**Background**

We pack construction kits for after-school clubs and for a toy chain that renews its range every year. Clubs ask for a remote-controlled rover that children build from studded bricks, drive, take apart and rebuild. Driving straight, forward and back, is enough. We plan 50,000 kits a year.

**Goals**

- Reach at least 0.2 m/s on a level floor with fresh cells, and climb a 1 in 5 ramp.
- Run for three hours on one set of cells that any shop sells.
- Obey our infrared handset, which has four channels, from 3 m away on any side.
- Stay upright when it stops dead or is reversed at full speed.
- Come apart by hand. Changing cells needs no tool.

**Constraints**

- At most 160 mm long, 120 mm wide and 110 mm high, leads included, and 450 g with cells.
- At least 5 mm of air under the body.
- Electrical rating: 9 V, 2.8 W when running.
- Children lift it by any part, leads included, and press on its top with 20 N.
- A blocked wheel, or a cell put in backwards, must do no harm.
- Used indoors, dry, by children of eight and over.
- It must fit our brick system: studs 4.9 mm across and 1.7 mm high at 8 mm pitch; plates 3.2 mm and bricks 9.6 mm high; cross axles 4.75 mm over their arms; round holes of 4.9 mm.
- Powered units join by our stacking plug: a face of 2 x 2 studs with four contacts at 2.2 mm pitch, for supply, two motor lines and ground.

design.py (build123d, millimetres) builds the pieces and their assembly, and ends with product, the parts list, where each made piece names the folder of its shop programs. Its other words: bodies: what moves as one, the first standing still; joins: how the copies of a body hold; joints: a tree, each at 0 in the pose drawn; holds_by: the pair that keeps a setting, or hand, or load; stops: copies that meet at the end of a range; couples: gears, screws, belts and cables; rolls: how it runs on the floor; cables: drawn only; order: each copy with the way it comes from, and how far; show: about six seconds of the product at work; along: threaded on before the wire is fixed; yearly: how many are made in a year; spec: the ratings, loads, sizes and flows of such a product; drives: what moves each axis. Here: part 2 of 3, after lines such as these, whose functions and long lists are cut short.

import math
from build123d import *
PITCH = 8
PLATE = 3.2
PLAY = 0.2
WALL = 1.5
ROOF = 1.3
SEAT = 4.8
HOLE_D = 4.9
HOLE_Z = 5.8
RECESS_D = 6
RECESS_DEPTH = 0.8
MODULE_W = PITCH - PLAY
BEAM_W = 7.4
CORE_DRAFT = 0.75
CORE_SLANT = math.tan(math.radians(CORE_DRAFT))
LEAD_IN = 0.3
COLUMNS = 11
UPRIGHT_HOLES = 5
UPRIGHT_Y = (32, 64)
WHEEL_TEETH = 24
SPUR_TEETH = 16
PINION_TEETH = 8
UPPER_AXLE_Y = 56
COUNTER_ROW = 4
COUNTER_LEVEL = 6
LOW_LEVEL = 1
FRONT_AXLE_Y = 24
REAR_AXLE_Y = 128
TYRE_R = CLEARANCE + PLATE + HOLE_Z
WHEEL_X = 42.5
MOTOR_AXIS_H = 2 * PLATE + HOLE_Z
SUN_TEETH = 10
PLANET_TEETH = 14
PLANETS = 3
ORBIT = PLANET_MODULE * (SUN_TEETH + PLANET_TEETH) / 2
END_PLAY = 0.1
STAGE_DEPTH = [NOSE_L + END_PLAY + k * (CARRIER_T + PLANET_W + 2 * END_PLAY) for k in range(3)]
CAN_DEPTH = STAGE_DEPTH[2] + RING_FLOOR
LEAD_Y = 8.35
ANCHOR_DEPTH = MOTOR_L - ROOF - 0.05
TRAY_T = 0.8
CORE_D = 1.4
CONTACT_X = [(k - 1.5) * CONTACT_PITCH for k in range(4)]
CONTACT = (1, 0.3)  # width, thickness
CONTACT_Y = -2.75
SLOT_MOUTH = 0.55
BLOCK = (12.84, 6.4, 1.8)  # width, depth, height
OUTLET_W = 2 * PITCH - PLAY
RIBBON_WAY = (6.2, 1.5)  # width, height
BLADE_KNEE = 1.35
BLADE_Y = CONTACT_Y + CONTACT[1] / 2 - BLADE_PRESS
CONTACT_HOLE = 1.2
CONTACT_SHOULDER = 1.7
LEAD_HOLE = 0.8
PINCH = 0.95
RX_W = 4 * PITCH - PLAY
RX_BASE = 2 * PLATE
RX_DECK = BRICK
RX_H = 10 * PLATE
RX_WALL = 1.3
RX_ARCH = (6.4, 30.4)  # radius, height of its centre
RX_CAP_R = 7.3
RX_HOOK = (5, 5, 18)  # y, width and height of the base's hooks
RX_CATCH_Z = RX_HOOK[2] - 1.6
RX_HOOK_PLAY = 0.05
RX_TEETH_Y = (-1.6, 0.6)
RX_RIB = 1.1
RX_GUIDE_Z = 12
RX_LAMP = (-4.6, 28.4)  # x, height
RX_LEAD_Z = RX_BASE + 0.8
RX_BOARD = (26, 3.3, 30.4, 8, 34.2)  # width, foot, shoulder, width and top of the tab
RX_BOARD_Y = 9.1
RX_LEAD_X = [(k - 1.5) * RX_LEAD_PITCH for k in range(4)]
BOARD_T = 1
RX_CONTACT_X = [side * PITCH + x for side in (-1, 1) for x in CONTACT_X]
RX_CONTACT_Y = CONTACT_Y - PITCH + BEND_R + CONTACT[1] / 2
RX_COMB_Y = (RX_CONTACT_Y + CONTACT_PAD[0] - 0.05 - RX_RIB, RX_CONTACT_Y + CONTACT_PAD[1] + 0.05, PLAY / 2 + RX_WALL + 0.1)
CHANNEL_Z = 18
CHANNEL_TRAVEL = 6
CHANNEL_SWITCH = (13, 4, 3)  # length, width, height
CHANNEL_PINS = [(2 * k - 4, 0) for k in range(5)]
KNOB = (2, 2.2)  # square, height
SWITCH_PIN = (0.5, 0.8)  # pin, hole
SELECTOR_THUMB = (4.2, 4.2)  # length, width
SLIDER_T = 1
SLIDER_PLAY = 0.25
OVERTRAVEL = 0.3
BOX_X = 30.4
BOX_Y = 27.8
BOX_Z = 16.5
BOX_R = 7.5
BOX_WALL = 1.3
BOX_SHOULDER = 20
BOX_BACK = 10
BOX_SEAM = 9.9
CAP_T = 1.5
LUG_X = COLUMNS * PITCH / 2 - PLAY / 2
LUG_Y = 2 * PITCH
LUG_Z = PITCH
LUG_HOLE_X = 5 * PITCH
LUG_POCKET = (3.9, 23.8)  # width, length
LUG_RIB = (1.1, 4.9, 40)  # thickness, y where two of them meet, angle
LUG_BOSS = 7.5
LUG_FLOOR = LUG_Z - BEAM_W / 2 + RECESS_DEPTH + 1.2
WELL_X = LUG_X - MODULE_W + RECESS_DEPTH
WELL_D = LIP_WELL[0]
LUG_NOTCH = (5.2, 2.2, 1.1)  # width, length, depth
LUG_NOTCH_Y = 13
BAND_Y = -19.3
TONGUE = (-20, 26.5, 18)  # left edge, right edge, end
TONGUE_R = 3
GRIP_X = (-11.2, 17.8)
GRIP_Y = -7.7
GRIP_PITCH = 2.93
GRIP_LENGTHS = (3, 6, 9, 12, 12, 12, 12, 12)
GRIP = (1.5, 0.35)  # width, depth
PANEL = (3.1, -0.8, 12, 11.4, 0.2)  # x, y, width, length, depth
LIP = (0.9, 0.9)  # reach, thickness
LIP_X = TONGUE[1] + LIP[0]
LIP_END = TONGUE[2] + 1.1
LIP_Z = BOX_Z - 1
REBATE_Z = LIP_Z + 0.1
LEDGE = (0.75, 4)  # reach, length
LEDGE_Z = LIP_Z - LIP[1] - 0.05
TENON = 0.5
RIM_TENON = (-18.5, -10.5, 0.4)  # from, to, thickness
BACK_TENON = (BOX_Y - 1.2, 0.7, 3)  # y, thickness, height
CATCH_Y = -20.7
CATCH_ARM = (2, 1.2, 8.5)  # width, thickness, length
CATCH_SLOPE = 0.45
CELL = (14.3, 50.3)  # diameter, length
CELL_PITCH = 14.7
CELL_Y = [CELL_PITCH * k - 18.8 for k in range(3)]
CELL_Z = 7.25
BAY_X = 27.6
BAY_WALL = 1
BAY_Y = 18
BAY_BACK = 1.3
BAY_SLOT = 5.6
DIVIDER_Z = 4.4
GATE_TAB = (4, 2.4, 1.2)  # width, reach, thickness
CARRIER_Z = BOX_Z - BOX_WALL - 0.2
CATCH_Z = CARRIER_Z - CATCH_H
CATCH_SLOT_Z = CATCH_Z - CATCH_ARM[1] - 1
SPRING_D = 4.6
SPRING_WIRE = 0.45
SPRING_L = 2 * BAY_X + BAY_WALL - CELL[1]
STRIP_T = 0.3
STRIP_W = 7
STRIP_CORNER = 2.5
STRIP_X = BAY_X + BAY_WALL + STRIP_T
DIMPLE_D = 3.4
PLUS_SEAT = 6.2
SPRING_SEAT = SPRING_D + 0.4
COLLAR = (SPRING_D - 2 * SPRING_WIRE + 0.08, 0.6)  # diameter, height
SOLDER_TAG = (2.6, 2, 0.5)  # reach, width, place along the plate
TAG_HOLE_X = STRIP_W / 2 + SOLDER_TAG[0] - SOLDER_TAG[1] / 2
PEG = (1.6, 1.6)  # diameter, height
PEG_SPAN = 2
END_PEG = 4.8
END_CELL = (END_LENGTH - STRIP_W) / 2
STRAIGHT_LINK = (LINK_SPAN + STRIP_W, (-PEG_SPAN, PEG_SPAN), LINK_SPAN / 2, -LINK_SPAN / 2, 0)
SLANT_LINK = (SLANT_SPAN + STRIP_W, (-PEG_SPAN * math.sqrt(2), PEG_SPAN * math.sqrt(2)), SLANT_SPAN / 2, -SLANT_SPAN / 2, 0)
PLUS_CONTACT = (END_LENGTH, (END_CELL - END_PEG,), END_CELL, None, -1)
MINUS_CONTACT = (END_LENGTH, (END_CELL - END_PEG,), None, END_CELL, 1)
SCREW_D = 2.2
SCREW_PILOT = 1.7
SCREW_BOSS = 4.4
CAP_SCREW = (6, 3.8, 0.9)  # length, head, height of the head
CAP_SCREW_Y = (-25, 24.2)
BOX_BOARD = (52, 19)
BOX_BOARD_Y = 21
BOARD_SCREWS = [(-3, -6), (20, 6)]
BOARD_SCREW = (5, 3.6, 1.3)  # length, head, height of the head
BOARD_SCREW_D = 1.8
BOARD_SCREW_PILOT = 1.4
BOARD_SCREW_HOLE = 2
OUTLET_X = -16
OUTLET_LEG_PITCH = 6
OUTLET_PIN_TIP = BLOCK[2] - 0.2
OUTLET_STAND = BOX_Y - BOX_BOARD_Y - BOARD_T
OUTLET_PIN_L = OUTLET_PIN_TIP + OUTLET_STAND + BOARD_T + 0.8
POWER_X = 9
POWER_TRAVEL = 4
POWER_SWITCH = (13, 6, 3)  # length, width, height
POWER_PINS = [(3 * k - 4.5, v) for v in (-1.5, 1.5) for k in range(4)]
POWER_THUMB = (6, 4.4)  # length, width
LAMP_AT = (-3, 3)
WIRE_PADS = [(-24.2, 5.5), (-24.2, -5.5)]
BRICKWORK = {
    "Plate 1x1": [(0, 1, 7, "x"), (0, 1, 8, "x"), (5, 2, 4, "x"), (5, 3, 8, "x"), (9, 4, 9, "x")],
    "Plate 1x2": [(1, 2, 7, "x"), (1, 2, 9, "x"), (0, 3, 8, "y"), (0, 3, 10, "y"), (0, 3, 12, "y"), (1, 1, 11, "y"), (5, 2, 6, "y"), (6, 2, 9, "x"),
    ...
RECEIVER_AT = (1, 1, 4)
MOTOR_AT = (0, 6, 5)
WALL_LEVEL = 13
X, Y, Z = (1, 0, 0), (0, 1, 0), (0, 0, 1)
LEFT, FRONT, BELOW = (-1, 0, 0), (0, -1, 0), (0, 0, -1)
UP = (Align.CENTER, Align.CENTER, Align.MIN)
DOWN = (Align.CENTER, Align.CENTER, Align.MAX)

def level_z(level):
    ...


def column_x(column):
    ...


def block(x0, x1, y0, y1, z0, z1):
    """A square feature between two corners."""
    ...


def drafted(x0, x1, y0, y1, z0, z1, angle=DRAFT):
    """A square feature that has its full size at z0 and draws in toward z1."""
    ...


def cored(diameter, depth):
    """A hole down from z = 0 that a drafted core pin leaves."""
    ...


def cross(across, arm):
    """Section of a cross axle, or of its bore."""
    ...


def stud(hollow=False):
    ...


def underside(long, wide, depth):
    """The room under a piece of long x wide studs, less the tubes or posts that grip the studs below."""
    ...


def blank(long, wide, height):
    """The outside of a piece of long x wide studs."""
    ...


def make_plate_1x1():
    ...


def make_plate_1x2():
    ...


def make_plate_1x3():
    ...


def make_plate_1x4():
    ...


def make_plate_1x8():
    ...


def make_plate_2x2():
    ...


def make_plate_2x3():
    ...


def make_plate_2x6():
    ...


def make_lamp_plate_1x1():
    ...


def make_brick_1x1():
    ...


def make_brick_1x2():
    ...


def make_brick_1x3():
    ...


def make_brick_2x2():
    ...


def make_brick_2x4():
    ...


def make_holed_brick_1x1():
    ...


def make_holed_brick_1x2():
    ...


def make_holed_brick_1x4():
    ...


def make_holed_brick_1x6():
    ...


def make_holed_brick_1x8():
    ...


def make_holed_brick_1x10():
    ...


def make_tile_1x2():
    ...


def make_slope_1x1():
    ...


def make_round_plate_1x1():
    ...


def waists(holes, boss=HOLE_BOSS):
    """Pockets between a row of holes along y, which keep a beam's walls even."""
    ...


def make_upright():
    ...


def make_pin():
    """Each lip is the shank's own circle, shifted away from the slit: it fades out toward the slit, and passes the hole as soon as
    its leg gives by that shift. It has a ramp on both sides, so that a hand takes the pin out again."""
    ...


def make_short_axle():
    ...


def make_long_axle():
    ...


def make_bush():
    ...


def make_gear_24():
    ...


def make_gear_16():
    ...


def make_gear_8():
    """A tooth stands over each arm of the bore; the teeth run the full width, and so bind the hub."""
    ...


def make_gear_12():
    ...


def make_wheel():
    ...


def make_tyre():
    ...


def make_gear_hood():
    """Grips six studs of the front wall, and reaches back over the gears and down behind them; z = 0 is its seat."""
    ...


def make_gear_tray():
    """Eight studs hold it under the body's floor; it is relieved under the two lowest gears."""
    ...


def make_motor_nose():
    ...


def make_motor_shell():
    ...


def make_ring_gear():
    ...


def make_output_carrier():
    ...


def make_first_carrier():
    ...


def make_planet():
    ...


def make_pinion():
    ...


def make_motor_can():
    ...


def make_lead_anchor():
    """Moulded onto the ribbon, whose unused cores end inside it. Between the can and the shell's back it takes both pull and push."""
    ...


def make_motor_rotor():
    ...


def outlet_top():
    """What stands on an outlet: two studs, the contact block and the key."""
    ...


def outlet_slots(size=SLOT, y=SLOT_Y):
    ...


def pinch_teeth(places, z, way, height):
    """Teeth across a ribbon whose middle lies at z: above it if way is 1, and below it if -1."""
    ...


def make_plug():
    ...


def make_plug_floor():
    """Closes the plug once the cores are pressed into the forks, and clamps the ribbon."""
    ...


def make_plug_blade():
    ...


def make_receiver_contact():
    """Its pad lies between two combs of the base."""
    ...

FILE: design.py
def make_outlet_pin():
    """Its shank is pressed into the outlet up to one shoulder, and stands on the board with the other."""
    with BuildPart() as pin:
        Box(OUTLET_PIN_L, *CONTACT, align=(Align.MAX, Align.CENTER, Align.MIN))
        with Locations((-OUTLET_PIN_TIP, 0)):
            Box(OUTLET_STAND, CONTACT_SHOULDER, CONTACT[1], align=(Align.MAX, Align.CENTER, Align.MIN))
    return pin.part


def make_outlet():
    half, back = OUTLET_W / 2, -BOX_WALL
    with BuildPart() as outlet:
        add(block(-half, half, -half, half, back, 0))
        chamfer(outlet.edges().group_by(Axis.Z)[-1], LEAD_IN)
        add(outlet_top())
        # the flange bears behind the frame's window, and two legs stand on the board
        add(block(-half, half, -half - 0.9, half + 0.9, back - 1, back))
        with Locations((0, 0, back - 1)):
            Box(OUTLET_W - 2.6, OUTLET_W - 0.8, 1, align=UP, mode=Mode.SUBTRACT)
        with Locations((0, PITCH / 2, back)), GridLocations(OUTLET_LEG_PITCH, 1, 2, 1):
            Cone(1.1, 1.2, OUTLET_STAND - BOX_WALL, align=DOWN)
        extrude(outlet_slots(), amount=BLOCK[2], mode=Mode.SUBTRACT)
        # behind each slot, two grooves grip the edges of a pin's shank
        grooves = outlet_slots((CONTACT_SHOULDER - 0.06, CONTACT[1]), CONTACT_Y)
        extrude(grooves, amount=back, mode=Mode.SUBTRACT)
        extrude(outlet_slots((CONTACT[0], CONTACT[0]), CONTACT_Y + 0.25), amount=back, mode=Mode.SUBTRACT)
        extrude(Plane.XY.offset(back + LEAD_IN) * grooves, amount=-LEAD_IN, taper=-20, mode=Mode.SUBTRACT)
    return outlet.part


# ---------------------------------------------------------------- slide switches: z up from the board, sliding along x


def switch_body(size, travel, pins):
    with BuildPart() as body:
        Box(*size, align=UP)
        with Locations((0, 0, 1)):
            Box(travel + KNOB[0] + 1.6, KNOB[0] + 0.9, 1.1, align=UP, mode=Mode.SUBTRACT)
            Box(travel + KNOB[0], KNOB[0] + 0.1, size[2], align=UP, mode=Mode.SUBTRACT)
        with Locations(*pins):
            Cylinder(SWITCH_PIN[0] / 2, BOARD_T + 0.8, align=DOWN)
    return body.part


def switch_knob(size):
    with BuildPart() as knob:
        with Locations((0, 0, 1.03)):
            Box(KNOB[0] + 1.5, KNOB[0] + 0.8, 1.04, align=UP)
            Box(KNOB[0], KNOB[0], size[2] + KNOB[1] - 1.03, align=UP)
    return knob.part


def slider(flange, thumb, wall):
    """A thumb piece that stands through a wall on a flange, with a pocket for the switch's knob."""
    high = SLIDER_T + wall + 1.4
    with BuildPart() as piece:
        Box(*flange, SLIDER_T, align=UP)
        Box(*thumb, high, align=UP)
        with Locations((0, 0, high)), GridLocations(2, 1, 2, 1):
            Cylinder(0.5, PITCH, rotation=(90, 0, 0), mode=Mode.SUBTRACT)
        Box(KNOB[0] - 0.04, KNOB[0] - 0.04, KNOB[1] + 0.1, align=UP, mode=Mode.SUBTRACT)
    return piece.part


def make_power_switch():
    return switch_body(POWER_SWITCH, POWER_TRAVEL + 0.1, POWER_PINS)


def make_power_knob():
    return switch_knob(POWER_SWITCH)


def make_power_slider():
    return slider((POWER_THUMB[0] + 2 * POWER_TRAVEL + 1, POWER_THUMB[1] + 2), POWER_THUMB, BOX_WALL)


def make_channel_switch():
    return switch_body(CHANNEL_SWITCH, CHANNEL_TRAVEL + 0.1, CHANNEL_PINS)


def make_channel_knob():
    return switch_knob(CHANNEL_SWITCH)


def make_channel_selector():
    return slider((SELECTOR_THUMB[0] + 2 * (CHANNEL_TRAVEL + OVERTRAVEL + 0.1), SELECTOR_THUMB[1] + 2), SELECTOR_THUMB, RX_WALL)


# ---------------------------------------------------------------- receiver: z up from its underside, the outlets toward -y


def make_receiver_base():
    inside = RX_W / 2 - WALL
    y, width, top = RX_HOOK
    with BuildPart() as base:
        add(blank(4, 4, RX_BASE))
        add(underside(4, 4, PLATE - ROOF), mode=Mode.SUBTRACT)
        add(drafted(-inside, inside, -inside, inside, RX_BASE, PLATE), mode=Mode.SUBTRACT)
        # the board slides forward onto the contacts' legs, between two guides and up to two stops
        for side in (-1, 1):
            add(drafted(side * (RX_BOARD[0] / 2 + 0.1), side * (inside + 0.1), RX_BOARD_Y - 0.4, RX_BOARD_Y + 3, PLATE, RX_BASE - 0.2))
            add(block(side * (RX_BOARD[0] / 2 - 3), side * (RX_BOARD[0] / 2 - 1), RX_BOARD_Y - 1.35, RX_BOARD_Y - 0.05, PLATE, PLATE + 1.6))
        # the contacts are pressed into three combs; two posts on the last one guide the shell down over their heads
        seat, comb = RX_LEAD_Z - CONTACT[1] / 2, RX_LEAD_Z + 0.7
        near, far = RIBBON_WAY[0] / 2 + 0.05, 2 * PITCH - RIBBON_WAY[0] / 2 - 0.05
        for side in (-1, 1):
            for front in RX_COMB_Y:
                add(drafted(side * near, side * far, front, front + RX_RIB, PLATE, comb))
            add(drafted(side * near, side * (PITCH + CONTACT_X[0] - CONTACT[0] / 2), front, front + RX_RIB, PLATE, RX_GUIDE_Z))
        chamfer(base.edges().filter_by(Axis.X).group_by(Axis.Z)[-1].group_by(Axis.Y)[0], SLOT_MOUTH)
        with BuildSketch(Plane.XZ.offset(-RX_COMB_Y[0])):
            grip = CONTACT[0] / 2 - 0.02
            with Locations(*((x, seat) for x in RX_CONTACT_X)):
                Polygon((-grip, 0), (grip, 0), (grip, 0.4), (grip + 0.2, comb - seat), (-grip - 0.2, comb - seat), (-grip, 0.4), align=None)
        extrude(amount=RX_COMB_Y[0] - RX_COMB_Y[-1] - RX_RIB, mode=Mode.SUBTRACT)
        # two toothed ribs carry the ribbon, close to the hooks
        saddle = RX_LEAD_Z - RIBBON_WAY[1] / 2
        for at in RX_TEETH_Y:
            add(drafted(-near, near, at - RX_RIB / 2, at + RX_RIB / 2, PLATE, saddle))
        add(pinch_teeth(RX_TEETH_Y, RX_LEAD_Z, -1, (RIBBON_WAY[1] - PINCH) / 2))
        # two hooks snap into the shell; four lugs locate it
        with BuildSketch(Plane.XZ.offset(-y)):
            Polygon((inside - 1.25, PLATE), (inside + 0.1, PLATE), (inside, RX_CATCH_Z), (inside + 0.6, RX_CATCH_Z), (inside + 0.6, RX_CATCH_Z + 0.4),
                    (inside, top), (inside - 1.05, top), align=None)
            mirror(about=Plane.YZ)
        extrude(amount=width / 2, both=True)
        for way, high in ((-1, RX_BASE + 1.2), (1, RX_GUIDE_Z - 1.5)):
            with Locations((0, way * (inside - 0.55))), GridLocations(RX_W - 7, 1, 2, 1):
                add(drafted(-1.2, 1.2, -0.7, 0.7, PLATE, high, CORE_DRAFT))
    return base.part


def make_receiver_shell():
    half, inside = RX_W / 2, RX_W / 2 - RX_WALL
    radius, centre = RX_ARCH
    y, width, top = RX_HOOK
    with BuildPart() as shell:
        add(drafted(-half, half, PLAY / 2, half, RX_BASE, RX_H))
        add(drafted(-half + 0.01, half - 0.01, -half, 1, RX_BASE, RX_DECK))
        add(drafted(-inside, inside, PLAY / 2 + RX_WALL, inside, RX_BASE, RX_H - ROOF), mode=Mode.SUBTRACT)
        add(block(-inside + 0.02, inside - 0.02, -inside, 3, RX_BASE, RX_DECK - ROOF), mode=Mode.SUBTRACT)
        # the cap's opening in the roof and the far wall, and the arch that closes its near end
        add(block(-RX_CAP_R - 0.1, RX_CAP_R + 0.1, 1.65, half, RX_BASE, RX_H), mode=Mode.SUBTRACT)
        with BuildSketch(Plane.XZ.offset(-0.35)):
            with Locations((0, centre)):
                Circle(radius)
            Rectangle(RX_W, 2 * (RX_H - 0.5), mode=Mode.SUBTRACT)
        extrude(amount=-1.25)
        with Locations((0, PITCH, RX_H)), GridLocations(3 * PITCH, PITCH, 2, 2):
            add(stud(hollow=True))
        # two outlets on the deck, with the lead's notch between them
        for x in (-PITCH, PITCH):
            with Locations((x, -PITCH, RX_DECK)):
                add(outlet_top())
            extrude(Pos(x, -PITCH, RX_DECK - ROOF) * outlet_slots(), amount=ROOF + BLOCK[2], mode=Mode.SUBTRACT)
            extrude(Pos(x, -PITCH, RX_DECK - ROOF + SLOT_MOUTH) * outlet_slots(), amount=-SLOT_MOUTH, taper=-25, mode=Mode.SUBTRACT)
        add(pinch_teeth(RX_TEETH_Y, RX_LEAD_Z, 1, RX_DECK - ROOF - RX_LEAD_Z - PINCH / 2))
        add(block(-2 * CORE_D - 0.2, 2 * CORE_D + 0.2, -half, -inside, RX_BASE, RX_LEAD_Z + CORE_D / 2 + 0.1), mode=Mode.SUBTRACT)
        add(block(-half, half, y - width / 2 - 0.1, y + width / 2 + 0.1, RX_CATCH_Z - RX_HOOK_PLAY, top + 0.2), mode=Mode.SUBTRACT)
        # a slot under the roof for the board's shoulders
        with Locations((0, RX_BOARD_Y + BOARD_T / 2, RX_H - ROOF)), GridLocations(2 * inside - 2.8, BOARD_T + 1.5, 2, 2):
            Box(3, 1.3, 1.8, align=DOWN)
    return shell.part


def make_receiver_cap():
    """Dark, and clear to infrared."""
    far, centre, near = RX_W / 2, RX_ARCH[1], 1.7
    with BuildPart() as cap:
        with BuildSketch(Plane.XZ.offset(-far)):
            with Locations((0, centre)):
                Circle(RX_CAP_R)
            with Locations((0, RX_BASE)):
                Rectangle(2 * RX_CAP_R, centre - RX_BASE, align=(Align.CENTER, Align.MIN))
        extrude(amount=RX_WALL)
        with Locations(Location((0, far, centre), (90, 0, 0))):
            Cone(RX_CAP_R, RX_CAP_R - 0.15, far - near, arc_size=180, align=None, mode=Mode.ADD)
        with Locations(Location((0, far - RX_WALL, centre), (90, 0, 0))):
            Cone(RX_CAP_R - 1.35, RX_CAP_R - 1.2, far - RX_WALL - near, align=UP, mode=Mode.SUBTRACT)
        # flanges behind the shell's far wall
        for side in (-1, 1):
            add(block(side * (RX_CAP_R - 1.2), side * (RX_CAP_R + 1.3), far - RX_WALL - 1.35, far - RX_WALL - 0.25, RX_BASE, RX_H - ROOF - 0.05))
            add(block(side * (RX_CAP_R - 1.2), side * RX_CAP_R, far - RX_WALL - 0.25, far - RX_WALL, RX_BASE, centre))
        with Locations((0, far, CHANNEL_Z)):
            Box(SELECTOR_THUMB[1] + 2 * OVERTRAVEL, 2 * RX_WALL, SELECTOR_THUMB[0] + CHANNEL_TRAVEL + 2 * OVERTRAVEL, mode=Mode.SUBTRACT)
        # the lamp shows through a hole, since the cap stops visible light
        with Locations(Location((RX_LAMP[0], far, RX_LAMP[1]), (90, 0, 0))):
            Cylinder(0.7, RX_WALL, align=UP, mode=Mode.SUBTRACT)
    return cap.part


def make_receiver_board():
    """Stands upright with its parts away from the outlets: its x is the receiver's -x, and its y is the height."""
    width, foot, shoulder, tab, top = RX_BOARD
    with BuildPart() as board:
        with BuildSketch() as outline:
            Polygon((-width / 2, foot), (width / 2, foot), (width / 2, shoulder), (tab / 2, shoulder), (tab / 2, top), (-tab / 2, top),
                    (-tab / 2, shoulder), (-width / 2, shoulder), align=None)
            fillet(outline.vertices(), 1)
            with Locations(*((x, RX_LEAD_Z) for x in RX_CONTACT_X)):
                Circle(CONTACT_HOLE / 2, mode=Mode.SUBTRACT)
            with Locations(*((x, RX_LEAD_Z) for x in RX_LEAD_X)):
                Circle(LEAD_HOLE / 2, mode=Mode.SUBTRACT)
            with Locations(*((v, CHANNEL_Z + u) for u, v in CHANNEL_PINS)):
                Circle(SWITCH_PIN[1] / 2, mode=Mode.SUBTRACT)
        extrude(amount=BOARD_T)
    return board.part


# ---------------------------------------------------------------- battery box


def box_profile(inset=0.0):
    """The box seen from its end: round corners at the front, bevelled shoulders at the back."""
    y, z = BOX_Y - inset, BOX_Z - inset
    bevel = math.atan2(BOX_Z - BOX_BACK, BOX_Y - BOX_SHOULDER)
    shoulder, back = BOX_SHOULDER - inset * math.tan(bevel / 2), BOX_BACK - inset * math.tan(math.pi / 4 - bevel / 2)
    with BuildSketch(Plane.YZ) as profile:
        Polygon((-y, -z), (shoulder, -z), (y, -back), (y, back), (shoulder, z), (-y, z), align=None)
        fillet(profile.vertices().group_by(Axis.X)[0], BOX_R - inset)
    return profile.sketch


def cover_plan(more=0.0):
    """A cover seen from above: a band across the front corner, and the tongue."""
    left, right, end = TONGUE
    band, wide = BAND_Y + more, BOX_X + 5
    with BuildSketch() as plan:
        Polygon((-wide, -BOX_Y - 1), (wide, -BOX_Y - 1), (wide, band), (right + more, band), (right + more, end + more),
                (left - more, end + more), (left - more, band), (-wide, band), align=None)
        fillet(plan.vertices().group_by(Axis.Y)[-1], TONGUE_R + more)
        fillet(plan.vertices().group_by(Axis.Y)[1].sort_by(Axis.X)[1:3], TONGUE_R - more)
    return plan.sketch


def lip_plan(more=0.0):
    """A cover's lips run under the frame on three sides of the tongue, out to the carrier's walls."""
    with BuildSketch() as plan:
        with Locations((0, BAND_Y - 1)):
            Rectangle(2 * (LIP_X + more), LIP_END + more - BAND_Y + 1, align=(Align.CENTER, Align.MIN))
    return plan.sketch


def tenons(play=0.0):
    """On the frame's +x end: they sit in the cap, and hold its rims down against the covers' catches."""
    start, end, thick = RIM_TENON
    y, deep, high = BACK_TENON
    under = BOX_Z - BOX_WALL
    with BuildPart() as feature:
        with BuildSketch(Plane.YZ.offset(BOX_X)):
            with Locations(*(((start + end) / 2, way * (under + thick / 2)) for way in (-1, 1))):
                Rectangle(end - start + 4 * play, thick + 2 * play)
            with Locations((y, 0)):
                Rectangle(deep + 2 * play, high + 2 * play)
        extrude(amount=TENON + play)
    return feature.part


def make_box_frame():
    inner = BOX_Y - BOX_WALL
    with BuildPart() as frame:
        extrude(box_profile(), amount=BOX_X, both=True)
        extrude(box_profile(BOX_WALL), amount=BOX_X, both=True, mode=Mode.SUBTRACT)
        add(block(-BOX_X, BOX_X, -BOX_Y, BAND_Y - 0.5, -BOX_Z, BOX_Z), mode=Mode.SUBTRACT)
        # a window for each cover, whose lips slide under its edges
        for side in (Plane.XY, Plane.XY.rotated((0, 180, 0))):
            extrude(side.offset(BOX_Z) * cover_plan(0.1), amount=-BOX_WALL - 0.1, mode=Mode.SUBTRACT)
            extrude(side.offset(REBATE_Z) * lip_plan(0.1), amount=-LIP[1], mode=Mode.SUBTRACT)
        for side in (Plane.XY, Plane.XY.rotated((0, 180, 0))):
            add(side * tenons())
        # bosses for the caps' screws
        for side in (-1, 1):
            with BuildSketch(Plane.YZ.offset(side * BOX_X)):
                with Locations((CAP_SCREW_Y[1], 0)):
                    Circle(SCREW_BOSS / 2)
                    Rectangle(inner - CAP_SCREW_Y[1] + 0.1, SCREW_BOSS, align=(Align.MIN, Align.CENTER))
            extrude(amount=-side * CAP_SCREW[0])
            with Locations(Location((side * BOX_X, CAP_SCREW_Y[1], 0), (0, 90, 0))):
                Cylinder(SCREW_PILOT / 2, 2 * (CAP_SCREW[0] - 1), mode=Mode.SUBTRACT)
        # bosses for the board
        with Locations(*(Location((x, BOX_BOARD_Y + BOARD_T, z), (-90, 0, 0)) for x, z in BOARD_SCREWS)):
            Cone(SCREW_BOSS / 2, SCREW_BOSS / 2 + 0.1, inner - BOX_BOARD_Y - BOARD_T, align=UP)
            Cylinder(BOARD_SCREW_PILOT / 2, BOARD_SCREW[0] - BOARD_T + 0.6, align=UP, mode=Mode.SUBTRACT)
        # openings in the back for the outlet, the slider and the lamp
        with BuildSketch(Plane.XZ.offset(-inner)):
            with Locations((OUTLET_X, 0)):
                Rectangle(OUTLET_W + PLAY, OUTLET_W + PLAY)
            with Locations((POWER_X, 0)):
                Rectangle(POWER_THUMB[0] + POWER_TRAVEL + 2 * OVERTRAVEL, POWER_THUMB[1] + 2 * OVERTRAVEL)
            with Locations(LAMP_AT):
                Circle(1.7)
        extrude(amount=-BOX_WALL, mode=Mode.SUBTRACT)
    return frame.part


def make_box_cover():
    under = BOX_Z - BOX_WALL
    x, y, width, length, depth = PANEL
    with BuildPart() as cover:
        extrude(box_profile(), amount=BOX_X - 0.1, both=True)
        extrude(box_profile(BOX_WALL), amount=BOX_X, both=True, mode=Mode.SUBTRACT)
        with BuildPart(mode=Mode.INTERSECT):
            extrude(Plane.XY.offset(BOX_SEAM + 0.05) * cover_plan(), amount=BOX_R)
        with BuildPart() as lips:
            extrude(Plane.XY.offset(LIP_Z) * lip_plan(), amount=-LIP[1])
            chamfer(lips.edges().group_by(Axis.Y)[-1].filter_by(Axis.X), LEAD_IN)
            add(block(TONGUE[0] + LIP[0], TONGUE[1] - LIP[0], -BOX_Y, TONGUE[2] - LIP[0], 0, BOX_Z), mode=Mode.SUBTRACT)
        # two fields of grip grooves, and the plain panel between them
        for at in GRIP_X:
            with BuildSketch(Plane.XY.offset(BOX_Z)):
                for k, long in enumerate(GRIP_LENGTHS):
                    with Locations((at, GRIP_Y + k * GRIP_PITCH)):
                        SlotOverall(long + 0.4, GRIP[0])
            extrude(amount=-GRIP[1], mode=Mode.SUBTRACT)
        with Locations((x, y, BOX_Z)):
            Box(width, length, depth, align=DOWN, mode=Mode.SUBTRACT)
        # a barb at each end rides over one of the carrier's hooks
        for side in (-1, 1):
            with BuildSketch(Plane.YZ.offset(side * BAY_X)):
                Polygon((CATCH_Y - CATCH_SLOPE - 0.1, under + 0.1), (CATCH_Y + 0.05, CATCH_Z + 0.05), (CATCH_Y + 0.6, CATCH_Z + 0.05),
                        (BAND_Y - 0.05, under), (BAND_Y - 0.05, under + 0.1), align=None)
            extrude(amount=side * CATCH_ARM[0], dir=X)
    return cover.part


def make_box_cap():
    outer = BOX_X + CAP_T
    with BuildPart() as cap:
        extrude(Pos(BOX_X, 0, 0) * box_profile(-0.1), amount=CAP_T)
        fillet(cap.edges().group_by(Axis.X)[-1], 0.6)
        # one lug, like a five-hole beam: two holes along x and three along z
        with BuildPart() as lug:
            with BuildSketch(Plane.YZ.offset(outer)):
                with Locations((0, LUG_Z)):
                    SlotCenterToCenter(2 * LUG_Y, BEAM_W + 0.2)
            extrude(amount=LUG_X - outer, taper=CORE_DRAFT)
            fillet(lug.edges().group_by(Axis.X)[-1], 0.3)
            with Locations((LUG_HOLE_X, 0, LUG_Z)), GridLocations(PITCH, PITCH, 1, 3):
                Cylinder(HOLE_D / 2, PITCH, mode=Mode.SUBTRACT)
                with Locations((0, 0, BEAM_W / 2)):
                    Cylinder(RECESS_D / 2, 2 * RECESS_DEPTH, mode=Mode.SUBTRACT)
            # on the inner face the recesses run out to the side
            with Locations(*(Location((LUG_HOLE_X, y, LUG_Z - BEAM_W / 2), (0, -CORE_DRAFT, 0)) for y in (-PITCH, 0, PITCH))):
                Cylinder(RECESS_D / 2, 2 * RECESS_DEPTH, mode=Mode.SUBTRACT)
                Box(PITCH, RECESS_D, 2 * RECESS_DEPTH, align=(Align.MIN, Align.CENTER, Align.CENTER), mode=Mode.SUBTRACT)
            for side in (-1, 1):
                with Locations(Location((LUG_X, side * LUG_Y, LUG_Z), (0, 90, 0))):
                    add(cored(HOLE_D + 0.18, LUG_X - WELL_X + 0.1), mode=Mode.SUBTRACT)
                    Cylinder(RECESS_D / 2, RECESS_DEPTH, align=DOWN, mode=Mode.SUBTRACT)
                # a well behind each end hole gives room to the pin's lips
                for width, length in ((WELL_D, RECESS_DEPTH + 0.1), (SEAT, WELL_X - outer - 0.1)):
                    with BuildSketch(Plane.YZ.offset(WELL_X)):
                        with Locations((side * LUG_Y, LUG_Z)):
                            Circle(width / 2)
                            Rectangle(width, PITCH, align=(Align.CENTER, Align.MIN))
                        with Locations((side * (LUG_Y + 2), LUG_Z + 1.2)):
                            Rectangle(4, PITCH, align=(Align.CENTER, Align.MIN))
                    extrude(amount=-length, mode=Mode.SUBTRACT)
                with Locations((LUG_HOLE_X + PLAY, side * LUG_NOTCH_Y, LUG_Z + BEAM_W / 2 - LUG_NOTCH[2])):
                    Box(*LUG_NOTCH[:2], PLATE, align=UP, mode=Mode.SUBTRACT)
            # pockets between the holes; between them and the plate, a zigzag of ribs
            with BuildSketch(Plane.XY.offset(LUG_FLOOR)):
                thickness, node, angle = LUG_RIB
                with Locations((outer + 0.1 + LUG_POCKET[0], 0)):
                    Rectangle(*LUG_POCKET, align=(Align.MAX, Align.CENTER))
                    with GridLocations(1, 2 * node, 1, 2):
                        for turn in (-angle, angle):
                            Rectangle(3 * LUG_POCKET[0], thickness, rotation=turn, mode=Mode.SUBTRACT)
                with Locations((LUG_HOLE_X, 0)):
                    add(waists(3, LUG_BOSS))
            extrude(amount=PITCH, mode=Mode.SUBTRACT)
            mirror(about=Plane.XY)
        # ribs inside carry the frame's rims, and back the contact plates against the springs
        for side in (-1, 1):
            add(block(STRIP_X, BOX_X, CATCH_Y + CATCH_ARM[2] + 2.5, BAY_Y, side * (BOX_Z - BOX_WALL - 1.15), side * (BOX_Z - BOX_WALL - 0.1)))
            add(block(STRIP_X + 0.02, BOX_X, CELL_Y[0] - STRIP_W / 2, CELL_Y[2] + STRIP_W / 2, side * CELL_Z, side * (CELL_Z + 1)))
        add(tenons(0.05), mode=Mode.SUBTRACT)
        with Locations(*(Location((outer, y, 0), (0, 90, 0)) for y in CAP_SCREW_Y)):
            CounterSinkHole(SCREW_D / 2 + 0.1, CAP_SCREW[1] / 2 + 0.1, CAP_T + 0.1, 90)
    return cap.part


def contact_pegs():
    """Where the contact plates hang on the carrier's ends: side, y and z."""
    slant = [((a + b) / 2 + u, u) for a, b in zip(CELL_Y, CELL_Y[1:]) for u in (-PEG_SPAN, PEG_SPAN)]
    ends = [(CELL_Y[0], CELL_Z - END_PEG), (CELL_Y[2], END_PEG - CELL_Z)]
    return [(1, y, z) for y in CELL_Y for z in (-PEG_SPAN, PEG_SPAN)] + [(-1, y, z) for y, z in slant + ends]


def cell_seats(side):
    """The holes in one end of the carrier: the springs of one layer, and the plus poles of the other."""
    return [(y, up * CELL_Z, PLUS_SEAT if up == side else SPRING_SEAT) for y in CELL_Y for up in (-1, 1)]


def make_cell_carrier():
    outer, front = BAY_X + BAY_WALL, BOX_WALL - BOX_Y
    with BuildPart() as carrier:
        extrude(box_profile(BOX_Z - CARRIER_Z), amount=outer, both=True)
        with BuildSketch(Plane.YZ):
            back = BAY_Y + BAY_BACK
            Polygon((back, 0), (back - BOX_Z * CORE_SLANT, BOX_Z), (BOX_Y, BOX_Z), (BOX_Y, -BOX_Z), (back - BOX_Z * CORE_SLANT, -BOX_Z), align=None)
        extrude(amount=BOX_X, both=True, mode=Mode.SUBTRACT)
        # the box's front wall
        with BuildPart():
            extrude(box_profile(), amount=BOX_X, both=True)
            add(block(-BOX_X, BOX_X, -BOX_Y, front + 0.3, -BOX_SEAM + 0.05, BOX_SEAM - 0.05), mode=Mode.INTERSECT)
        # a room on each side of the floor, split into three bays that are open where the cells nearly touch
        for way in (-1, 1):
            with BuildPart(mode=Mode.SUBTRACT):
                add(drafted(-BAY_X, BAY_X, front + 0.1, BAY_Y, way * (CARRIER_Z + 0.1), way * 0.5))
                for a, b in zip(CELL_Y, CELL_Y[1:]):
                    add(drafted(-outer, outer, (a + b) / 2 - 0.55, (a + b) / 2 + 0.55, 0, way * DIVIDER_Z), mode=Mode.SUBTRACT)
            # a cover's lips lie on the back wall, and on two ledges at each end
            add(block(-BAY_X, BAY_X, 0, BOX_Y, way * LEDGE_Z, way * BOX_Z), mode=Mode.SUBTRACT)
            for side in (-1, 1):
                with Locations((0, CELL_Y[1], 0)), GridLocations(1, CELL_PITCH, 1, 2):
                    add(drafted(side * (BAY_X - LEDGE[0]), side * (BAY_X + BAY_WALL / 2), -LEDGE[1] / 2, LEDGE[1] / 2, 0, way * LEDGE_Z))
        with Locations(*((0, y, 0) for y in CELL_Y)):
            Box(2 * (BAY_X - LEDGE[0]), BAY_SLOT, 2, mode=Mode.SUBTRACT)
        # two ribs back the board under the outlet's legs, against the push of a plug
        with Locations((OUTLET_X, 0, 0)), GridLocations(OUTLET_LEG_PITCH, 1, 2, 1):
            add(drafted(-0.55, 0.55, BAY_Y + 0.5, BOX_BOARD_Y - 0.05, 0, -PITCH))
        # a tab backs its middle, and takes the gate
        with Locations((0, BOX_BOARD_Y - 0.05, 0)):
            Box(*GATE_TAB, align=(Align.CENTER, Align.MAX, Align.CENTER))
        for side in (-1, 1):
            for y, z, diameter in cell_seats(side):
                with Locations(Location((side * outer, y, z), (0, side * 90, 0))):
                    Cylinder(diameter / 2, 3 * BAY_WALL, mode=Mode.SUBTRACT)
                    Cone(diameter / 2, diameter / 2 + LEAD_IN, LEAD_IN, align=DOWN, mode=Mode.SUBTRACT)
        with Locations(*(Location((side * outer, y, z), (0, side * 90, 0)) for side, y, z in contact_pegs())):
            Cylinder(PEG[0] / 2 + 0.045, PEG[1], align=UP)
        chamfer([edge for edge in carrier.edges().filter_by(GeomType.CIRCLE) if abs(edge.center().X) > STRIP_X and edge.radius < PEG[0]], LEAD_IN)
        for side in (-1, 1):
            with BuildSketch(Plane.YZ.offset(side * BOX_X)):
                with Locations((CAP_SCREW_Y[0], 0)):
                    Circle(SCREW_BOSS / 2)
                    Rectangle(SCREW_BOSS / 2, SCREW_BOSS, align=(Align.MAX, Align.CENTER))
            extrude(amount=-side * CAP_SCREW[0])
            with Locations(Location((side * BOX_X, CAP_SCREW_Y[0], 0), (0, 90, 0))):
                Cylinder(SCREW_PILOT / 2, 2 * (CAP_SCREW[0] - 1), mode=Mode.SUBTRACT)
        # an arm in each front corner of the end walls hooks a cover's barb
        width, thick, long = CATCH_ARM
        root, tip = CATCH_Y + long, CATCH_Y - 2.3
        for way in (-1, 1):
            add(block(-BOX_X, BOX_X, -BOX_Y, root, way * CATCH_SLOT_Z, way * BOX_Z), mode=Mode.SUBTRACT)
        for side in (-1, 1):
            with BuildSketch(Plane.YZ.offset(side * BAY_X)):
                Polygon((tip, CATCH_Z - thick), (root + 2, CATCH_Z - thick), (root + 2, CATCH_Z), (CATCH_Y, CATCH_Z), (CATCH_Y - CATCH_SLOPE, CARRIER_Z),
                        (tip + 1.4, CARRIER_Z), (tip, CATCH_Z), align=None)
                mirror(about=Plane.XZ)
            extrude(amount=side * width, dir=X)
    return carrier.part

def contact_plate(length, pegs, dimple, collar, tag):
    """A strip along y, with holes for its pegs, a dimple that reaches a cell's plus through the carrier's wall, a collar that a spring's
    end coil is pressed over, and a tag that a wire is hooked into and soldered before the plate is fitted."""
    rise = BAY_WALL
    with BuildPart() as plate:
        with BuildSketch():
            RectangleRounded(STRIP_W, length, STRIP_CORNER)
            with Locations(*((0, at) for at in pegs)):
                Circle(PEG[0] / 2, mode=Mode.SUBTRACT)
            if tag:
                reach, width, at = SOLDER_TAG
                with Locations((tag * STRIP_W / 2, at)):
                    RectangleRounded(2 * reach, width, width / 4)
                with Locations((tag * TAG_HOLE_X, at)):
                    Circle(LEAD_HOLE / 2, mode=Mode.SUBTRACT)
        extrude(amount=STRIP_T)
        if collar is not None:
            with Locations((0, collar, 0)):
                Cylinder(COLLAR[0] / 2, STRIP_T + COLLAR[1], align=UP)
                Cylinder((COLLAR[0] - STRIP_T) / 2, STRIP_T + COLLAR[1], align=UP, mode=Mode.SUBTRACT)
        if dimple is not None:
            with Locations((0, dimple, STRIP_T)):
                Cone(DIMPLE_D / 2 + rise, DIMPLE_D / 2, rise, align=UP)
            with Locations((0, dimple, 0)):
                Cone(DIMPLE_D / 2 + rise, DIMPLE_D / 2, rise, align=UP, mode=Mode.SUBTRACT)
    return plate.part


def make_straight_link():
    return contact_plate(*STRAIGHT_LINK)


def make_slant_link():
    return contact_plate(*SLANT_LINK)


def make_plus_contact():
    return contact_plate(*PLUS_CONTACT)


def make_minus_contact():
    return contact_plate(*MINUS_CONTACT)


def make_cell_spring():
    with BuildPart() as spring:
        Cylinder(SPRING_D / 2, SPRING_L, align=UP)
        Cylinder(SPRING_D / 2 - SPRING_WIRE, SPRING_L, align=UP, mode=Mode.SUBTRACT)
    return spring.part


def make_cell():
    with BuildPart() as cell:
        Cylinder(CELL[0] / 2, CELL[1] - 1.2, align=UP)
        chamfer(cell.edges().filter_by(GeomType.CIRCLE), 0.4)
        Cylinder(2.55, CELL[1], align=UP)
    return cell.part


def make_box_board():
    """Lies behind the cells with its parts toward the back: its y is the box's -z."""
    with BuildPart() as board:
        with BuildSketch():
            RectangleRounded(*BOX_BOARD, 1)
            with Locations(*((x, -z) for x, z in BOARD_SCREWS)):
                Circle(BOARD_SCREW_HOLE / 2, mode=Mode.SUBTRACT)
            with Locations(*((OUTLET_X + x, CONTACT_Y) for x in CONTACT_X)):
                Circle(CONTACT_HOLE / 2, mode=Mode.SUBTRACT)
            with Locations(*((x, -z) for x, z in WIRE_PADS)):
                Circle(LEAD_HOLE / 2, mode=Mode.SUBTRACT)
            with Locations(*((POWER_X + u, v) for u, v in POWER_PINS)):
                Circle(SWITCH_PIN[1] / 2, mode=Mode.SUBTRACT)
        extrude(amount=BOARD_T)
    return board.part


def make_cap_screw():
    length, head, high = CAP_SCREW
    with BuildPart() as screw:
        Cylinder(SCREW_D / 2, length, align=DOWN)
        chamfer(screw.edges().group_by(Axis.Z)[0], LEAD_IN)
        with Locations((0, 0, -0.1)):
            Cylinder(head / 2, 0.1, align=UP)
            Cone(SCREW_D / 2, head / 2, high - 0.1, align=DOWN)
        extrude(cross(2, 0.45), amount=-0.7, mode=Mode.SUBTRACT)
    return screw.part


def make_board_screw():
    length, head, high = BOARD_SCREW
    with BuildPart() as screw:
        Cylinder(head / 2, high, align=UP)
        fillet(screw.edges().group_by(Axis.Z)[-1], 0.7)
        Cylinder(BOARD_SCREW_D / 2, length, align=DOWN)
        chamfer(screw.edges().group_by(Axis.Z)[0], LEAD_IN)
        extrude(Plane.XY.offset(high) * cross(2, 0.45), amount=-0.9, mode=Mode.SUBTRACT)
    return screw.part


# ---------------------------------------------------------------- places


def extent(name, column, row, level, way):
    """The columns, rows and levels that a brick fills."""
    kind, _, size = name.rpartition(" ")
    wide, long = map(int, size.split("x"))
    across, deep = (long, wide) if way == "x" else (wide, long)
    high = 3 if "brick" in kind.lower() else 2 if "slope" in kind.lower() else 1
    return range(column, column + across), range(row, row + deep), range(level, level + high)


def on_grid(columns, rows, levels):
    return column_x(columns[0]) + (len(columns) - 1) * PITCH / 2, (rows[0] + len(rows) / 2) * PITCH, level_z(levels[0])


def laid(name):
    return [Location(on_grid(*extent(name, *spot)), (0, 0, 90 * (spot[3] == "y"))) for spot in BRICKWORK[name]]


def on_axle(x, axis, turn=0.0):
    """On an axis (y, z) across the body."""
    return Pos(x, *axis) * Location(Plane.YZ) * Rot(0, 0, turn)


def facing(origin, x_dir, z_dir):
    return Location(Plane(origin, x_dir, z_dir))


def meshed(turn, driver, driven, line):
    """The turn at which a gear meshes with one that stands at that turn; line points from that one to it."""
    return line + 180 + 180 / driven + (line - turn) * driver / driven


def bearing(start, end):
    return math.degrees(math.atan2(end[1] - start[1], end[0] - start[0]))


UPPER_AXIS = (UPPER_AXLE_Y, level_z(MOTOR_AT[2]) + MOTOR_AXIS_H)
COUNTER_AXIS = ((COUNTER_ROW + 0.5) * PITCH, level_z(COUNTER_LEVEL) + HOLE_Z)
LOW_AXIS = (COUNTER_AXIS[0], level_z(LOW_LEVEL) + HOLE_Z)
FRONT_AXIS = (FRONT_AXLE_Y, TYRE_R)
REAR_AXIS = (REAR_AXLE_Y, TYRE_R)
COUNTER_TURN = meshed(0, WHEEL_TEETH, SPUR_TEETH, bearing(UPPER_AXIS, COUNTER_AXIS))
LOW_TURN = meshed(COUNTER_TURN, SPUR_TEETH, SPUR_TEETH, bearing(COUNTER_AXIS, LOW_AXIS))
FRONT_TURN = meshed(LOW_TURN, PINION_TEETH, SPUR_TEETH, bearing(LOW_AXIS, FRONT_AXIS))
LONG_AXLES = [(FRONT_AXIS, FRONT_TURN), (REAR_AXIS, 0)]
WHEELS = [on_axle(side * WHEEL_X, *spot) for spot in LONG_AXLES for side in (-1, 1)]

MOTOR_FACE = column_x(MOTOR_AT[0] + 5) + MODULE_W / 2
MOTOR = on_axle(MOTOR_FACE, UPPER_AXIS)
CAN_PLACE = MOTOR * Pos(0, 0, -CAN_DEPTH)
ANCHOR_PLACE = MOTOR * Pos(0, LEAD_Y, -ANCHOR_DEPTH)
PLANET_PLACES = [
    MOTOR * Rot(0, 0, at) * Pos(ORBIT, 0, END_PLAY - STAGE_DEPTH[stage]) * Rot(0, 0, meshed(0, SUN_TEETH, PLANET_TEETH, at) - at)
    for stage in (2, 1) for at in range(0, 360, 360 // PLANETS)
]

RECEIVER_SPACE = extent("Brick 4x4", *RECEIVER_AT, "x")
RECEIVER = Pos(on_grid(*RECEIVER_SPACE))
GEAR_HOOD = Pos(on_grid(range(6, 9), range(1, 9), range(11, 12)))
GEAR_TRAY = Pos(on_grid(range(5, 10), range(1, 9), range(1))) * Pos(0, 0, -TRAY_T)
CHANNEL = RECEIVER * facing((0, RX_BOARD_Y + BOARD_T, CHANNEL_Z), Z, Y)
CHANNEL_KNOB = CHANNEL * Pos(CHANNEL_TRAVEL / 2, 0, 0)

WALL_HOLE_Z = level_z(WALL_LEVEL) + HOLE_Z
BOX_AT = Vector(0, sum(UPRIGHT_Y) / 2, WALL_HOLE_Z + (UPRIGHT_HOLES - 2) * PITCH)
BOX = Pos(BOX_AT)
BOTH_SIDES = [BOX, BOX * Rot(0, 180, 0)]
BOX_BOARD_PLACE = BOX * facing((0, BOX_BOARD_Y, 0), X, Y)
POWER = BOX_BOARD_PLACE * Pos(POWER_X, 0, BOARD_T)
OUTLET = BOX * facing((OUTLET_X, BOX_Y, 0), X, Y)
PLUGS = [RECEIVER * Pos(PITCH, -PITCH, RX_DECK), OUTLET]
UPRIGHTS = [(side, y) for side in (-1, 1) for y in UPRIGHT_Y]
PIN_Z = (WALL_HOLE_Z, BOX_AT.Z - LUG_Z, BOX_AT.Z + LUG_Z)
SIDE_X = COLUMNS * PITCH / 2

if __name__ == "__main__":
    plate_1x1, plate_1x2, plate_1x3, plate_1x4, plate_1x8 = make_plate_1x1(), make_plate_1x2(), make_plate_1x3(), make_plate_1x4(), make_plate_1x8()
    plate_2x2, plate_2x3, plate_2x6 = make_plate_2x2(), make_plate_2x3(), make_plate_2x6()
    brick_1x1, brick_1x2, brick_1x3, brick_2x2, brick_2x4 = make_brick_1x1(), make_brick_1x2(), make_brick_1x3(), make_brick_2x2(), make_brick_2x4()
    holed_2, holed_4, holed_6 = make_holed_brick_1x2(), make_holed_brick_1x4(), make_holed_brick_1x6()
    holed_1, holed_8, holed_10 = make_holed_brick_1x1(), make_holed_brick_1x8(), make_holed_brick_1x10()
    tile, slope, round_plate, lamp_plate = make_tile_1x2(), make_slope_1x1(), make_round_plate_1x1(), make_lamp_plate_1x1()
    upright, pin, bush, short_axle, long_axle = make_upright(), make_pin(), make_bush(), make_short_axle(), make_long_axle()
    gear_16, wheel, tyre, planet = make_gear_16(), make_wheel(), make_tyre(), make_planet()
    plug, plug_floor, blade, contact, outlet_pin = make_plug(), make_plug_floor(), make_plug_blade(), make_receiver_contact(), make_outlet_pin()
    cover, cap, cell, spring = make_box_cover(), make_box_cap(), make_cell(), make_cell_spring()
    straight_link, slant_link, cap_screw, board_screw = make_straight_link(), make_slant_link(), make_cap_screw(), make_board_screw()

    assembly = Compound(children=[
        *[place * plate_1x1 for place in laid("Plate 1x1")],  # Plate 1x1
        *[place * plate_1x2 for place in laid("Plate 1x2")],  # Plate 1x2
        *[place * plate_1x3 for place in laid("Plate 1x3")],  # Plate 1x3
        *[place * plate_1x4 for place in laid("Plate 1x4")],  # Plate 1x4
        *[place * plate_1x8 for place in laid("Plate 1x8")],  # Plate 1x8
        *[place * plate_2x2 for place in laid("Plate 2x2")],  # Plate 2x2
        *[place * plate_2x3 for place in laid("Plate 2x3")],  # Plate 2x3
        *[place * plate_2x6 for place in laid("Plate 2x6")],  # Plate 2x6
        *[place * brick_1x1 for place in laid("Brick 1x1")],  # Brick 1x1
        *[place * brick_1x1 for place in laid("Grey brick 1x1")],  # Grey brick 1x1
        *[place * brick_1x2 for place in laid("Brick 1x2")],  # Brick 1x2
        *[place * brick_1x3 for place in laid("Brick 1x3")],  # Brick 1x3
        *[place * brick_2x2 for place in laid("Brick 2x2")],  # Brick 2x2
        *[place * brick_2x4 for place in laid("Brick 2x4")],  # Brick 2x4
        *[place * holed_1 for place in laid("Holed brick 1x1")],  # Holed brick 1x1
        *[place * holed_2 for place in laid("Holed brick 1x2")],  # Holed brick 1x2
        *[place * holed_4 for place in laid("Holed brick 1x4")],  # Holed brick 1x4
        *[place * holed_6 for place in laid("Holed brick 1x6")],  # Holed brick 1x6
        *[place * holed_8 for place in laid("Holed brick 1x8")],  # Holed brick 1x8
        *[place * holed_10 for place in laid("Holed brick 1x10")],  # Holed brick 1x10
        *[place * tile for place in laid("Tile 1x2")],  # Tile 1x2
        *[place * slope for place in laid("Slope 1x1")],  # Slope 1x1
        *[place * slope for place in laid("Grey slope 1x1")],  # Grey slope 1x1
        *[place * round_plate for place in laid("Round plate 1x1")],  # Round plate 1x1
        *[place * lamp_plate for place in laid("Lamp plate 1x1")],  # Lamp plate 1x1
        *[on_axle(side * (SIDE_X + PITCH / 2), (y, PIN_Z[1])) * upright for side, y in UPRIGHTS],  # Upright
        *[on_axle(side * SIDE_X, (y, z), 90) * pin for side, y in UPRIGHTS for z in PIN_Z],  # Pin
        on_axle(column_x(7) + 0.1, UPPER_AXIS) * short_axle,  # Short axle-1
        on_axle(column_x(6), UPPER_AXIS) * make_gear_24(),  # Gear 24-1
        on_axle(column_x(7), UPPER_AXIS) * make_gear_12(),  # Gear 12-1
        on_axle(column_x(7), COUNTER_AXIS, COUNTER_TURN) * short_axle,  # Short axle-2
        on_axle(column_x(6), COUNTER_AXIS, COUNTER_TURN) * gear_16,  # Gear 16-1
        on_axle(column_x(8), COUNTER_AXIS, COUNTER_TURN) * gear_16,  # Grey gear 16-1
        on_axle(column_x(7), LOW_AXIS, LOW_TURN) * short_axle,  # Short axle-3
        on_axle(column_x(8), LOW_AXIS, LOW_TURN) * gear_16,  # Gear 16-2
        on_axle(column_x(7), LOW_AXIS, LOW_TURN) * make_gear_8(),  # Gear 8-1
        on_axle(column_x(6), LOW_AXIS, LOW_TURN) * bush,  # Bush-1
        *[on_axle(0, *spot) * long_axle for spot in LONG_AXLES],  # Long axle
        on_axle(column_x(7), FRONT_AXIS, FRONT_TURN) * gear_16,  # Gear 16-3
        on_axle(column_x(6), FRONT_AXIS, FRONT_TURN) * bush,  # Bush-2
        *[on_axle(column_x(column), REAR_AXIS) * bush for column in (2, 8)],  # Bush
        *[place * wheel for place in WHEELS],  # Wheel
        *[place * tyre for place in WHEELS],  # Tyre
        GEAR_HOOD * make_gear_hood(),  # Gear hood-1
        GEAR_TRAY * make_gear_tray(),  # Gear tray-1
        MOTOR * make_motor_nose(),  # Motor nose-1
        MOTOR * make_motor_shell(),  # Motor shell-1
        MOTOR * make_ring_gear(),  # Ring gear-1
        MOTOR * make_output_carrier(),  # Output carrier-1
        MOTOR * make_first_carrier(),  # First carrier-1
        *[place * planet for place in PLANET_PLACES],  # Planet
        MOTOR * Pos(0, 0, END_PLAY - STAGE_DEPTH[2]) * make_pinion(),  # Pinion-1
        CAN_PLACE * make_motor_can(),  # Motor can-1
        CAN_PLACE * make_motor_rotor(),  # Motor rotor-1
        ANCHOR_PLACE * make_lead_anchor(),  # Lead anchor-1
        RECEIVER * make_receiver_base(),  # Receiver base-1
        RECEIVER * make_receiver_shell(),  # Receiver shell-1
        RECEIVER * make_receiver_cap(),  # Receiver cap-1
        RECEIVER * facing((0, RX_BOARD_Y, 0), LEFT, Y) * make_receiver_board(),  # Receiver board-1
        *[RECEIVER * facing((x, RX_CONTACT_Y, RX_LEAD_Z - CONTACT[1] / 2), FRONT, Z) * contact for x in RX_CONTACT_X],  # Receiver contact
        CHANNEL * make_channel_switch(),  # Channel switch-1
        CHANNEL_KNOB * make_channel_knob(),  # Channel knob-1
        CHANNEL_KNOB * Pos(0, 0, CHANNEL_SWITCH[2] + SLIDER_PLAY) * make_channel_selector(),  # Channel selector-1
        *[place * plug for place in PLUGS],  # Plug
        *[place * facing((x, BLADE_Y, BLADE_KNEE), BELOW, Y) * blade for place in PLUGS for x in CONTACT_X],  # Plug blade
        *[place * plug_floor for place in PLUGS],  # Plug floor
        BOX * make_box_frame(),  # Box frame-1
        BOX * make_cell_carrier(),  # Cell carrier-1
        *[side * cap for side in BOTH_SIDES],  # Box cap
        *[side * cover for side in BOTH_SIDES],  # Box cover
        *[side * on_axle(BOX_X + CAP_T, (y, 0)) * cap_screw for side in BOTH_SIDES for y in CAP_SCREW_Y],  # Cap screw
        *[side * on_axle(BAY_X - CELL[1], (y, CELL_Z)) * cell for side in BOTH_SIDES for y in CELL_Y],  # Cell
        *[side * on_axle(-BAY_X - BAY_WALL, (y, CELL_Z)) * spring for side in BOTH_SIDES for y in CELL_Y],  # Cell spring
        *[BOX * facing((STRIP_X, y, 0), FRONT, LEFT) * straight_link for y in CELL_Y],  # Straight link
        *[BOX * facing((-STRIP_X, (a + b) / 2, 0), (0, -1, 1), X) * slant_link for a, b in zip(CELL_Y, CELL_Y[1:])],  # Slant link
        BOX * facing((-STRIP_X, CELL_Y[2], END_CELL - CELL_Z), FRONT, X) * make_plus_contact(),  # Plus contact-1
        BOX * facing((-STRIP_X, CELL_Y[0], CELL_Z - END_CELL), Y, X) * make_minus_contact(),  # Minus contact-1
        BOX_BOARD_PLACE * make_box_board(),  # Box board-1
        *[BOX * facing((x, BOX_BOARD_Y, z), X, FRONT) * board_screw for x, z in BOARD_SCREWS],  # Board screw
        OUTLET * make_outlet(),  # Outlet-1
        *[OUTLET * facing((x, CONTACT_Y + CONTACT[1] / 2, OUTLET_PIN_TIP), Z, FRONT) * outlet_pin for x in CONTACT_X],  # Outlet pin
        POWER * make_power_switch(),  # Power switch-1
        POWER * make_power_knob(),  # Power knob-1
        POWER * Pos(0, 0, POWER_SWITCH[2] + SLIDER_PLAY) * make_power_slider(),  # Power slider-1
    ])

# ---------------------------------------------------------------- product

BLACK, LIGHT, DARK = "#161616 plastic", "#a3a5a6 plastic", "#5b5e60 plastic"
YELLOW, ORANGE, NATURAL = "#f2b90c plastic", "#f07c14 plastic", "#e8e4cf plastic"
ACETAL = "acetal (POM)"
CAN_MOTOR = "brushed DC can motor 130 with PTC protector, 9 V 3 W, 9300 rpm, 0.85 A stalled"
POWER_UNIT = "slide switch DP3T with detents, 12 V 2 A"
CHANNEL_UNIT = "slide switch SP4T with detents, 12 V 0.1 A"


def made(name, material, finish, **more):
    return {name: {"folder": name.lower().replace("grey ", "").replace(" ", "_"), "material": material, "finish": finish, **more}}


def copies(name, *numbers):
    return [f"{name}-{k}" for k in numbers]


def upto(name, count):
    return copies(name, *range(1, count + 1))


SPACES = {f"{name}-{k}": extent(name, *spot) for name, spots in BRICKWORK.items() for k, spot in enumerate(spots, 1)}
SEATED = {**SPACES, "Receiver base-1": RECEIVER_SPACE, "Motor nose-1": extent("Brick 2x6", *MOTOR_AT, "x")}


def at_grid(column, row, level):
    return next(copy for copy, (columns, rows, levels) in SPACES.items() if column in columns and row in rows and level in levels)


def stud_joins():
    """Each piece grips the studs of all that lies right under it."""
    shared = lambda a, b: set(a) & set(b)
    return [[upper, lower, "press"] for upper, over in SEATED.items() for lower, under in SPACES.items()
            if "Tile" not in lower and "lope" not in lower and under[2].stop == over[2].start and shared(over[0], under[0]) and shared(over[1], under[1])]


def put(names, way=None, travel=12, **more):
    return {"put": [names] if isinstance(names, str) else names, **({"from": way, "travel": travel} if way else {}), **more}


def group(name, steps, way=Z, travel=40, **more):
    return [{"group": name, "steps": steps}, put("@" + name, way, travel, **more)]


def hung(*spots):
    """A plate, and those that are pressed on under it."""
    return [put(at_grid(*spot), BELOW if k else None) for k, spot in enumerate(spots)]


def threaded(axle_copy, from_right, from_left):
    """An axle, and what is pushed onto it from each end."""
    return [put(axle_copy), *(put(copy, X, 110) for copy in from_right), *(put(copy, LEFT, 110) for copy in from_left)]


def plug_steps(number, inward):
    return [put(f"Plug-{number}"), put(copies("Plug blade", *range(4 * number - 3, 4 * number + 1)), inward, 10), put(f"Plug floor-{number}", inward, 10)]


FRONT_BEARINGS = [at_grid(column, 2, 1) for column in (1, 5, 9)]
LOW_BEARINGS = [at_grid(column, COUNTER_ROW, LOW_LEVEL) for column in (5, 9)]
COUNTER_BEARINGS = [at_grid(column, COUNTER_ROW, COUNTER_LEVEL) for column in (5, 9)]
REAR_BEARINGS = [at_grid(column, 15, 1) for column in (1, 9)]
LEFT_WALL = [(0, 1, 9), (0, 1, 8), (0, 1, 7), (0, 3, 8)]
BUILT_ASIDE = {*FRONT_BEARINGS, *LOW_BEARINGS, *COUNTER_BEARINGS, *REAR_BEARINGS, *(at_grid(*spot) for spot in LEFT_WALL)}


def courses(*levels):
    """The bricks of these levels, each pressed on from above."""
    return [put(copy, Z) for level in levels for copy, space in SPACES.items() if space[2].start == level and copy not in BUILT_ASIDE]


GEAR_TRAIN_STEPS = [
    *threaded("Long axle-1", [FRONT_BEARINGS[1], "Bush-2", "Gear 16-3", FRONT_BEARINGS[2]], [FRONT_BEARINGS[0]]),
    *group("low shaft", threaded("Short axle-3", ["Gear 8-1", "Gear 16-2", LOW_BEARINGS[1]], ["Bush-1", LOW_BEARINGS[0]]), Y),
]
COUNTERSHAFT_STEPS = threaded("Short axle-2", ["Grey gear 16-1", COUNTER_BEARINGS[1]], ["Gear 16-1", COUNTER_BEARINGS[0]])
MOTOR_STEPS = [
    put(["Motor can-1", "Motor rotor-1"]), put("Pinion-1", X), put("Ring gear-1", X, 20), put(copies("Planet", 1, 2, 3), X), put("First carrier-1", X),
    put(copies("Planet", 4, 5, 6), X), put("Output carrier-1", X), put("Motor nose-1", X, 55), put("Lead anchor-1", LEFT), put("Motor shell-1", LEFT, 45),
]
RECEIVER_STEPS = [
    put("Receiver base-1"), put(upto("Receiver contact", 8), Z),
    {"group": "receiver board", "steps": [put("Receiver board-1"), put(["Channel switch-1", "Channel knob-1"], Y), put("Channel selector-1", Y)]},
    put("@receiver board", path=[(0, 2, 0), (0, 0, 20)]), put("Receiver cap-1", Y), put("Receiver shell-1", Z, 35),
]
SPRUNG_PLATES = ["Minus contact-1", *upto("Slant link", 2), *upto("Straight link", 3)]


def sprung(number, inward, outward):
    """A contact plate with its spring pressed on."""
    return group(f"contact {number}", [put(SPRUNG_PLATES[number - 1]), put(f"Cell spring-{number}", inward)], outward, 10)


CELL_PACK_STEPS = [
    put("Cell carrier-1"), *(step for k in (2, 3) for step in sprung(k, X, LEFT)), *(step for k in (4, 5, 6) for step in sprung(k, LEFT, X)),
    # the user tilts the cells in last, through the windows; the lower three need the box off its uprights
    put(copies("Cell", 1, 2, 3), Z, 20), put(copies("Cell", 4, 5, 6), BELOW, 20),
]
BOX_STEPS = [
    put("Box frame-1"), put("Power slider-1", FRONT, 55),
    *group("box board", [put("Box board-1"), put(["Power switch-1", "Power knob-1"], Y),
                         *group("outlet", [put("Outlet-1"), put(upto("Outlet pin", 4), FRONT)], Y, 10)], FRONT, 55),
    put(upto("Board screw", 2), FRONT, 50),
    *group("cell pack", CELL_PACK_STEPS, FRONT, 50),
    put("Plus contact-1", LEFT), *sprung(1, X, LEFT),  # these two come soldered to the board's wires
    put("Box cap-1", X), put(copies("Cap screw", 1, 2), X), put("Box cap-2", LEFT), put(copies("Cap screw", 3, 4), LEFT),
    put(copies("Pin", 2, 3, 5, 6), LEFT), put(copies("Pin", 8, 9, 11, 12), X), put(copies("Upright", 1, 2), LEFT),
]
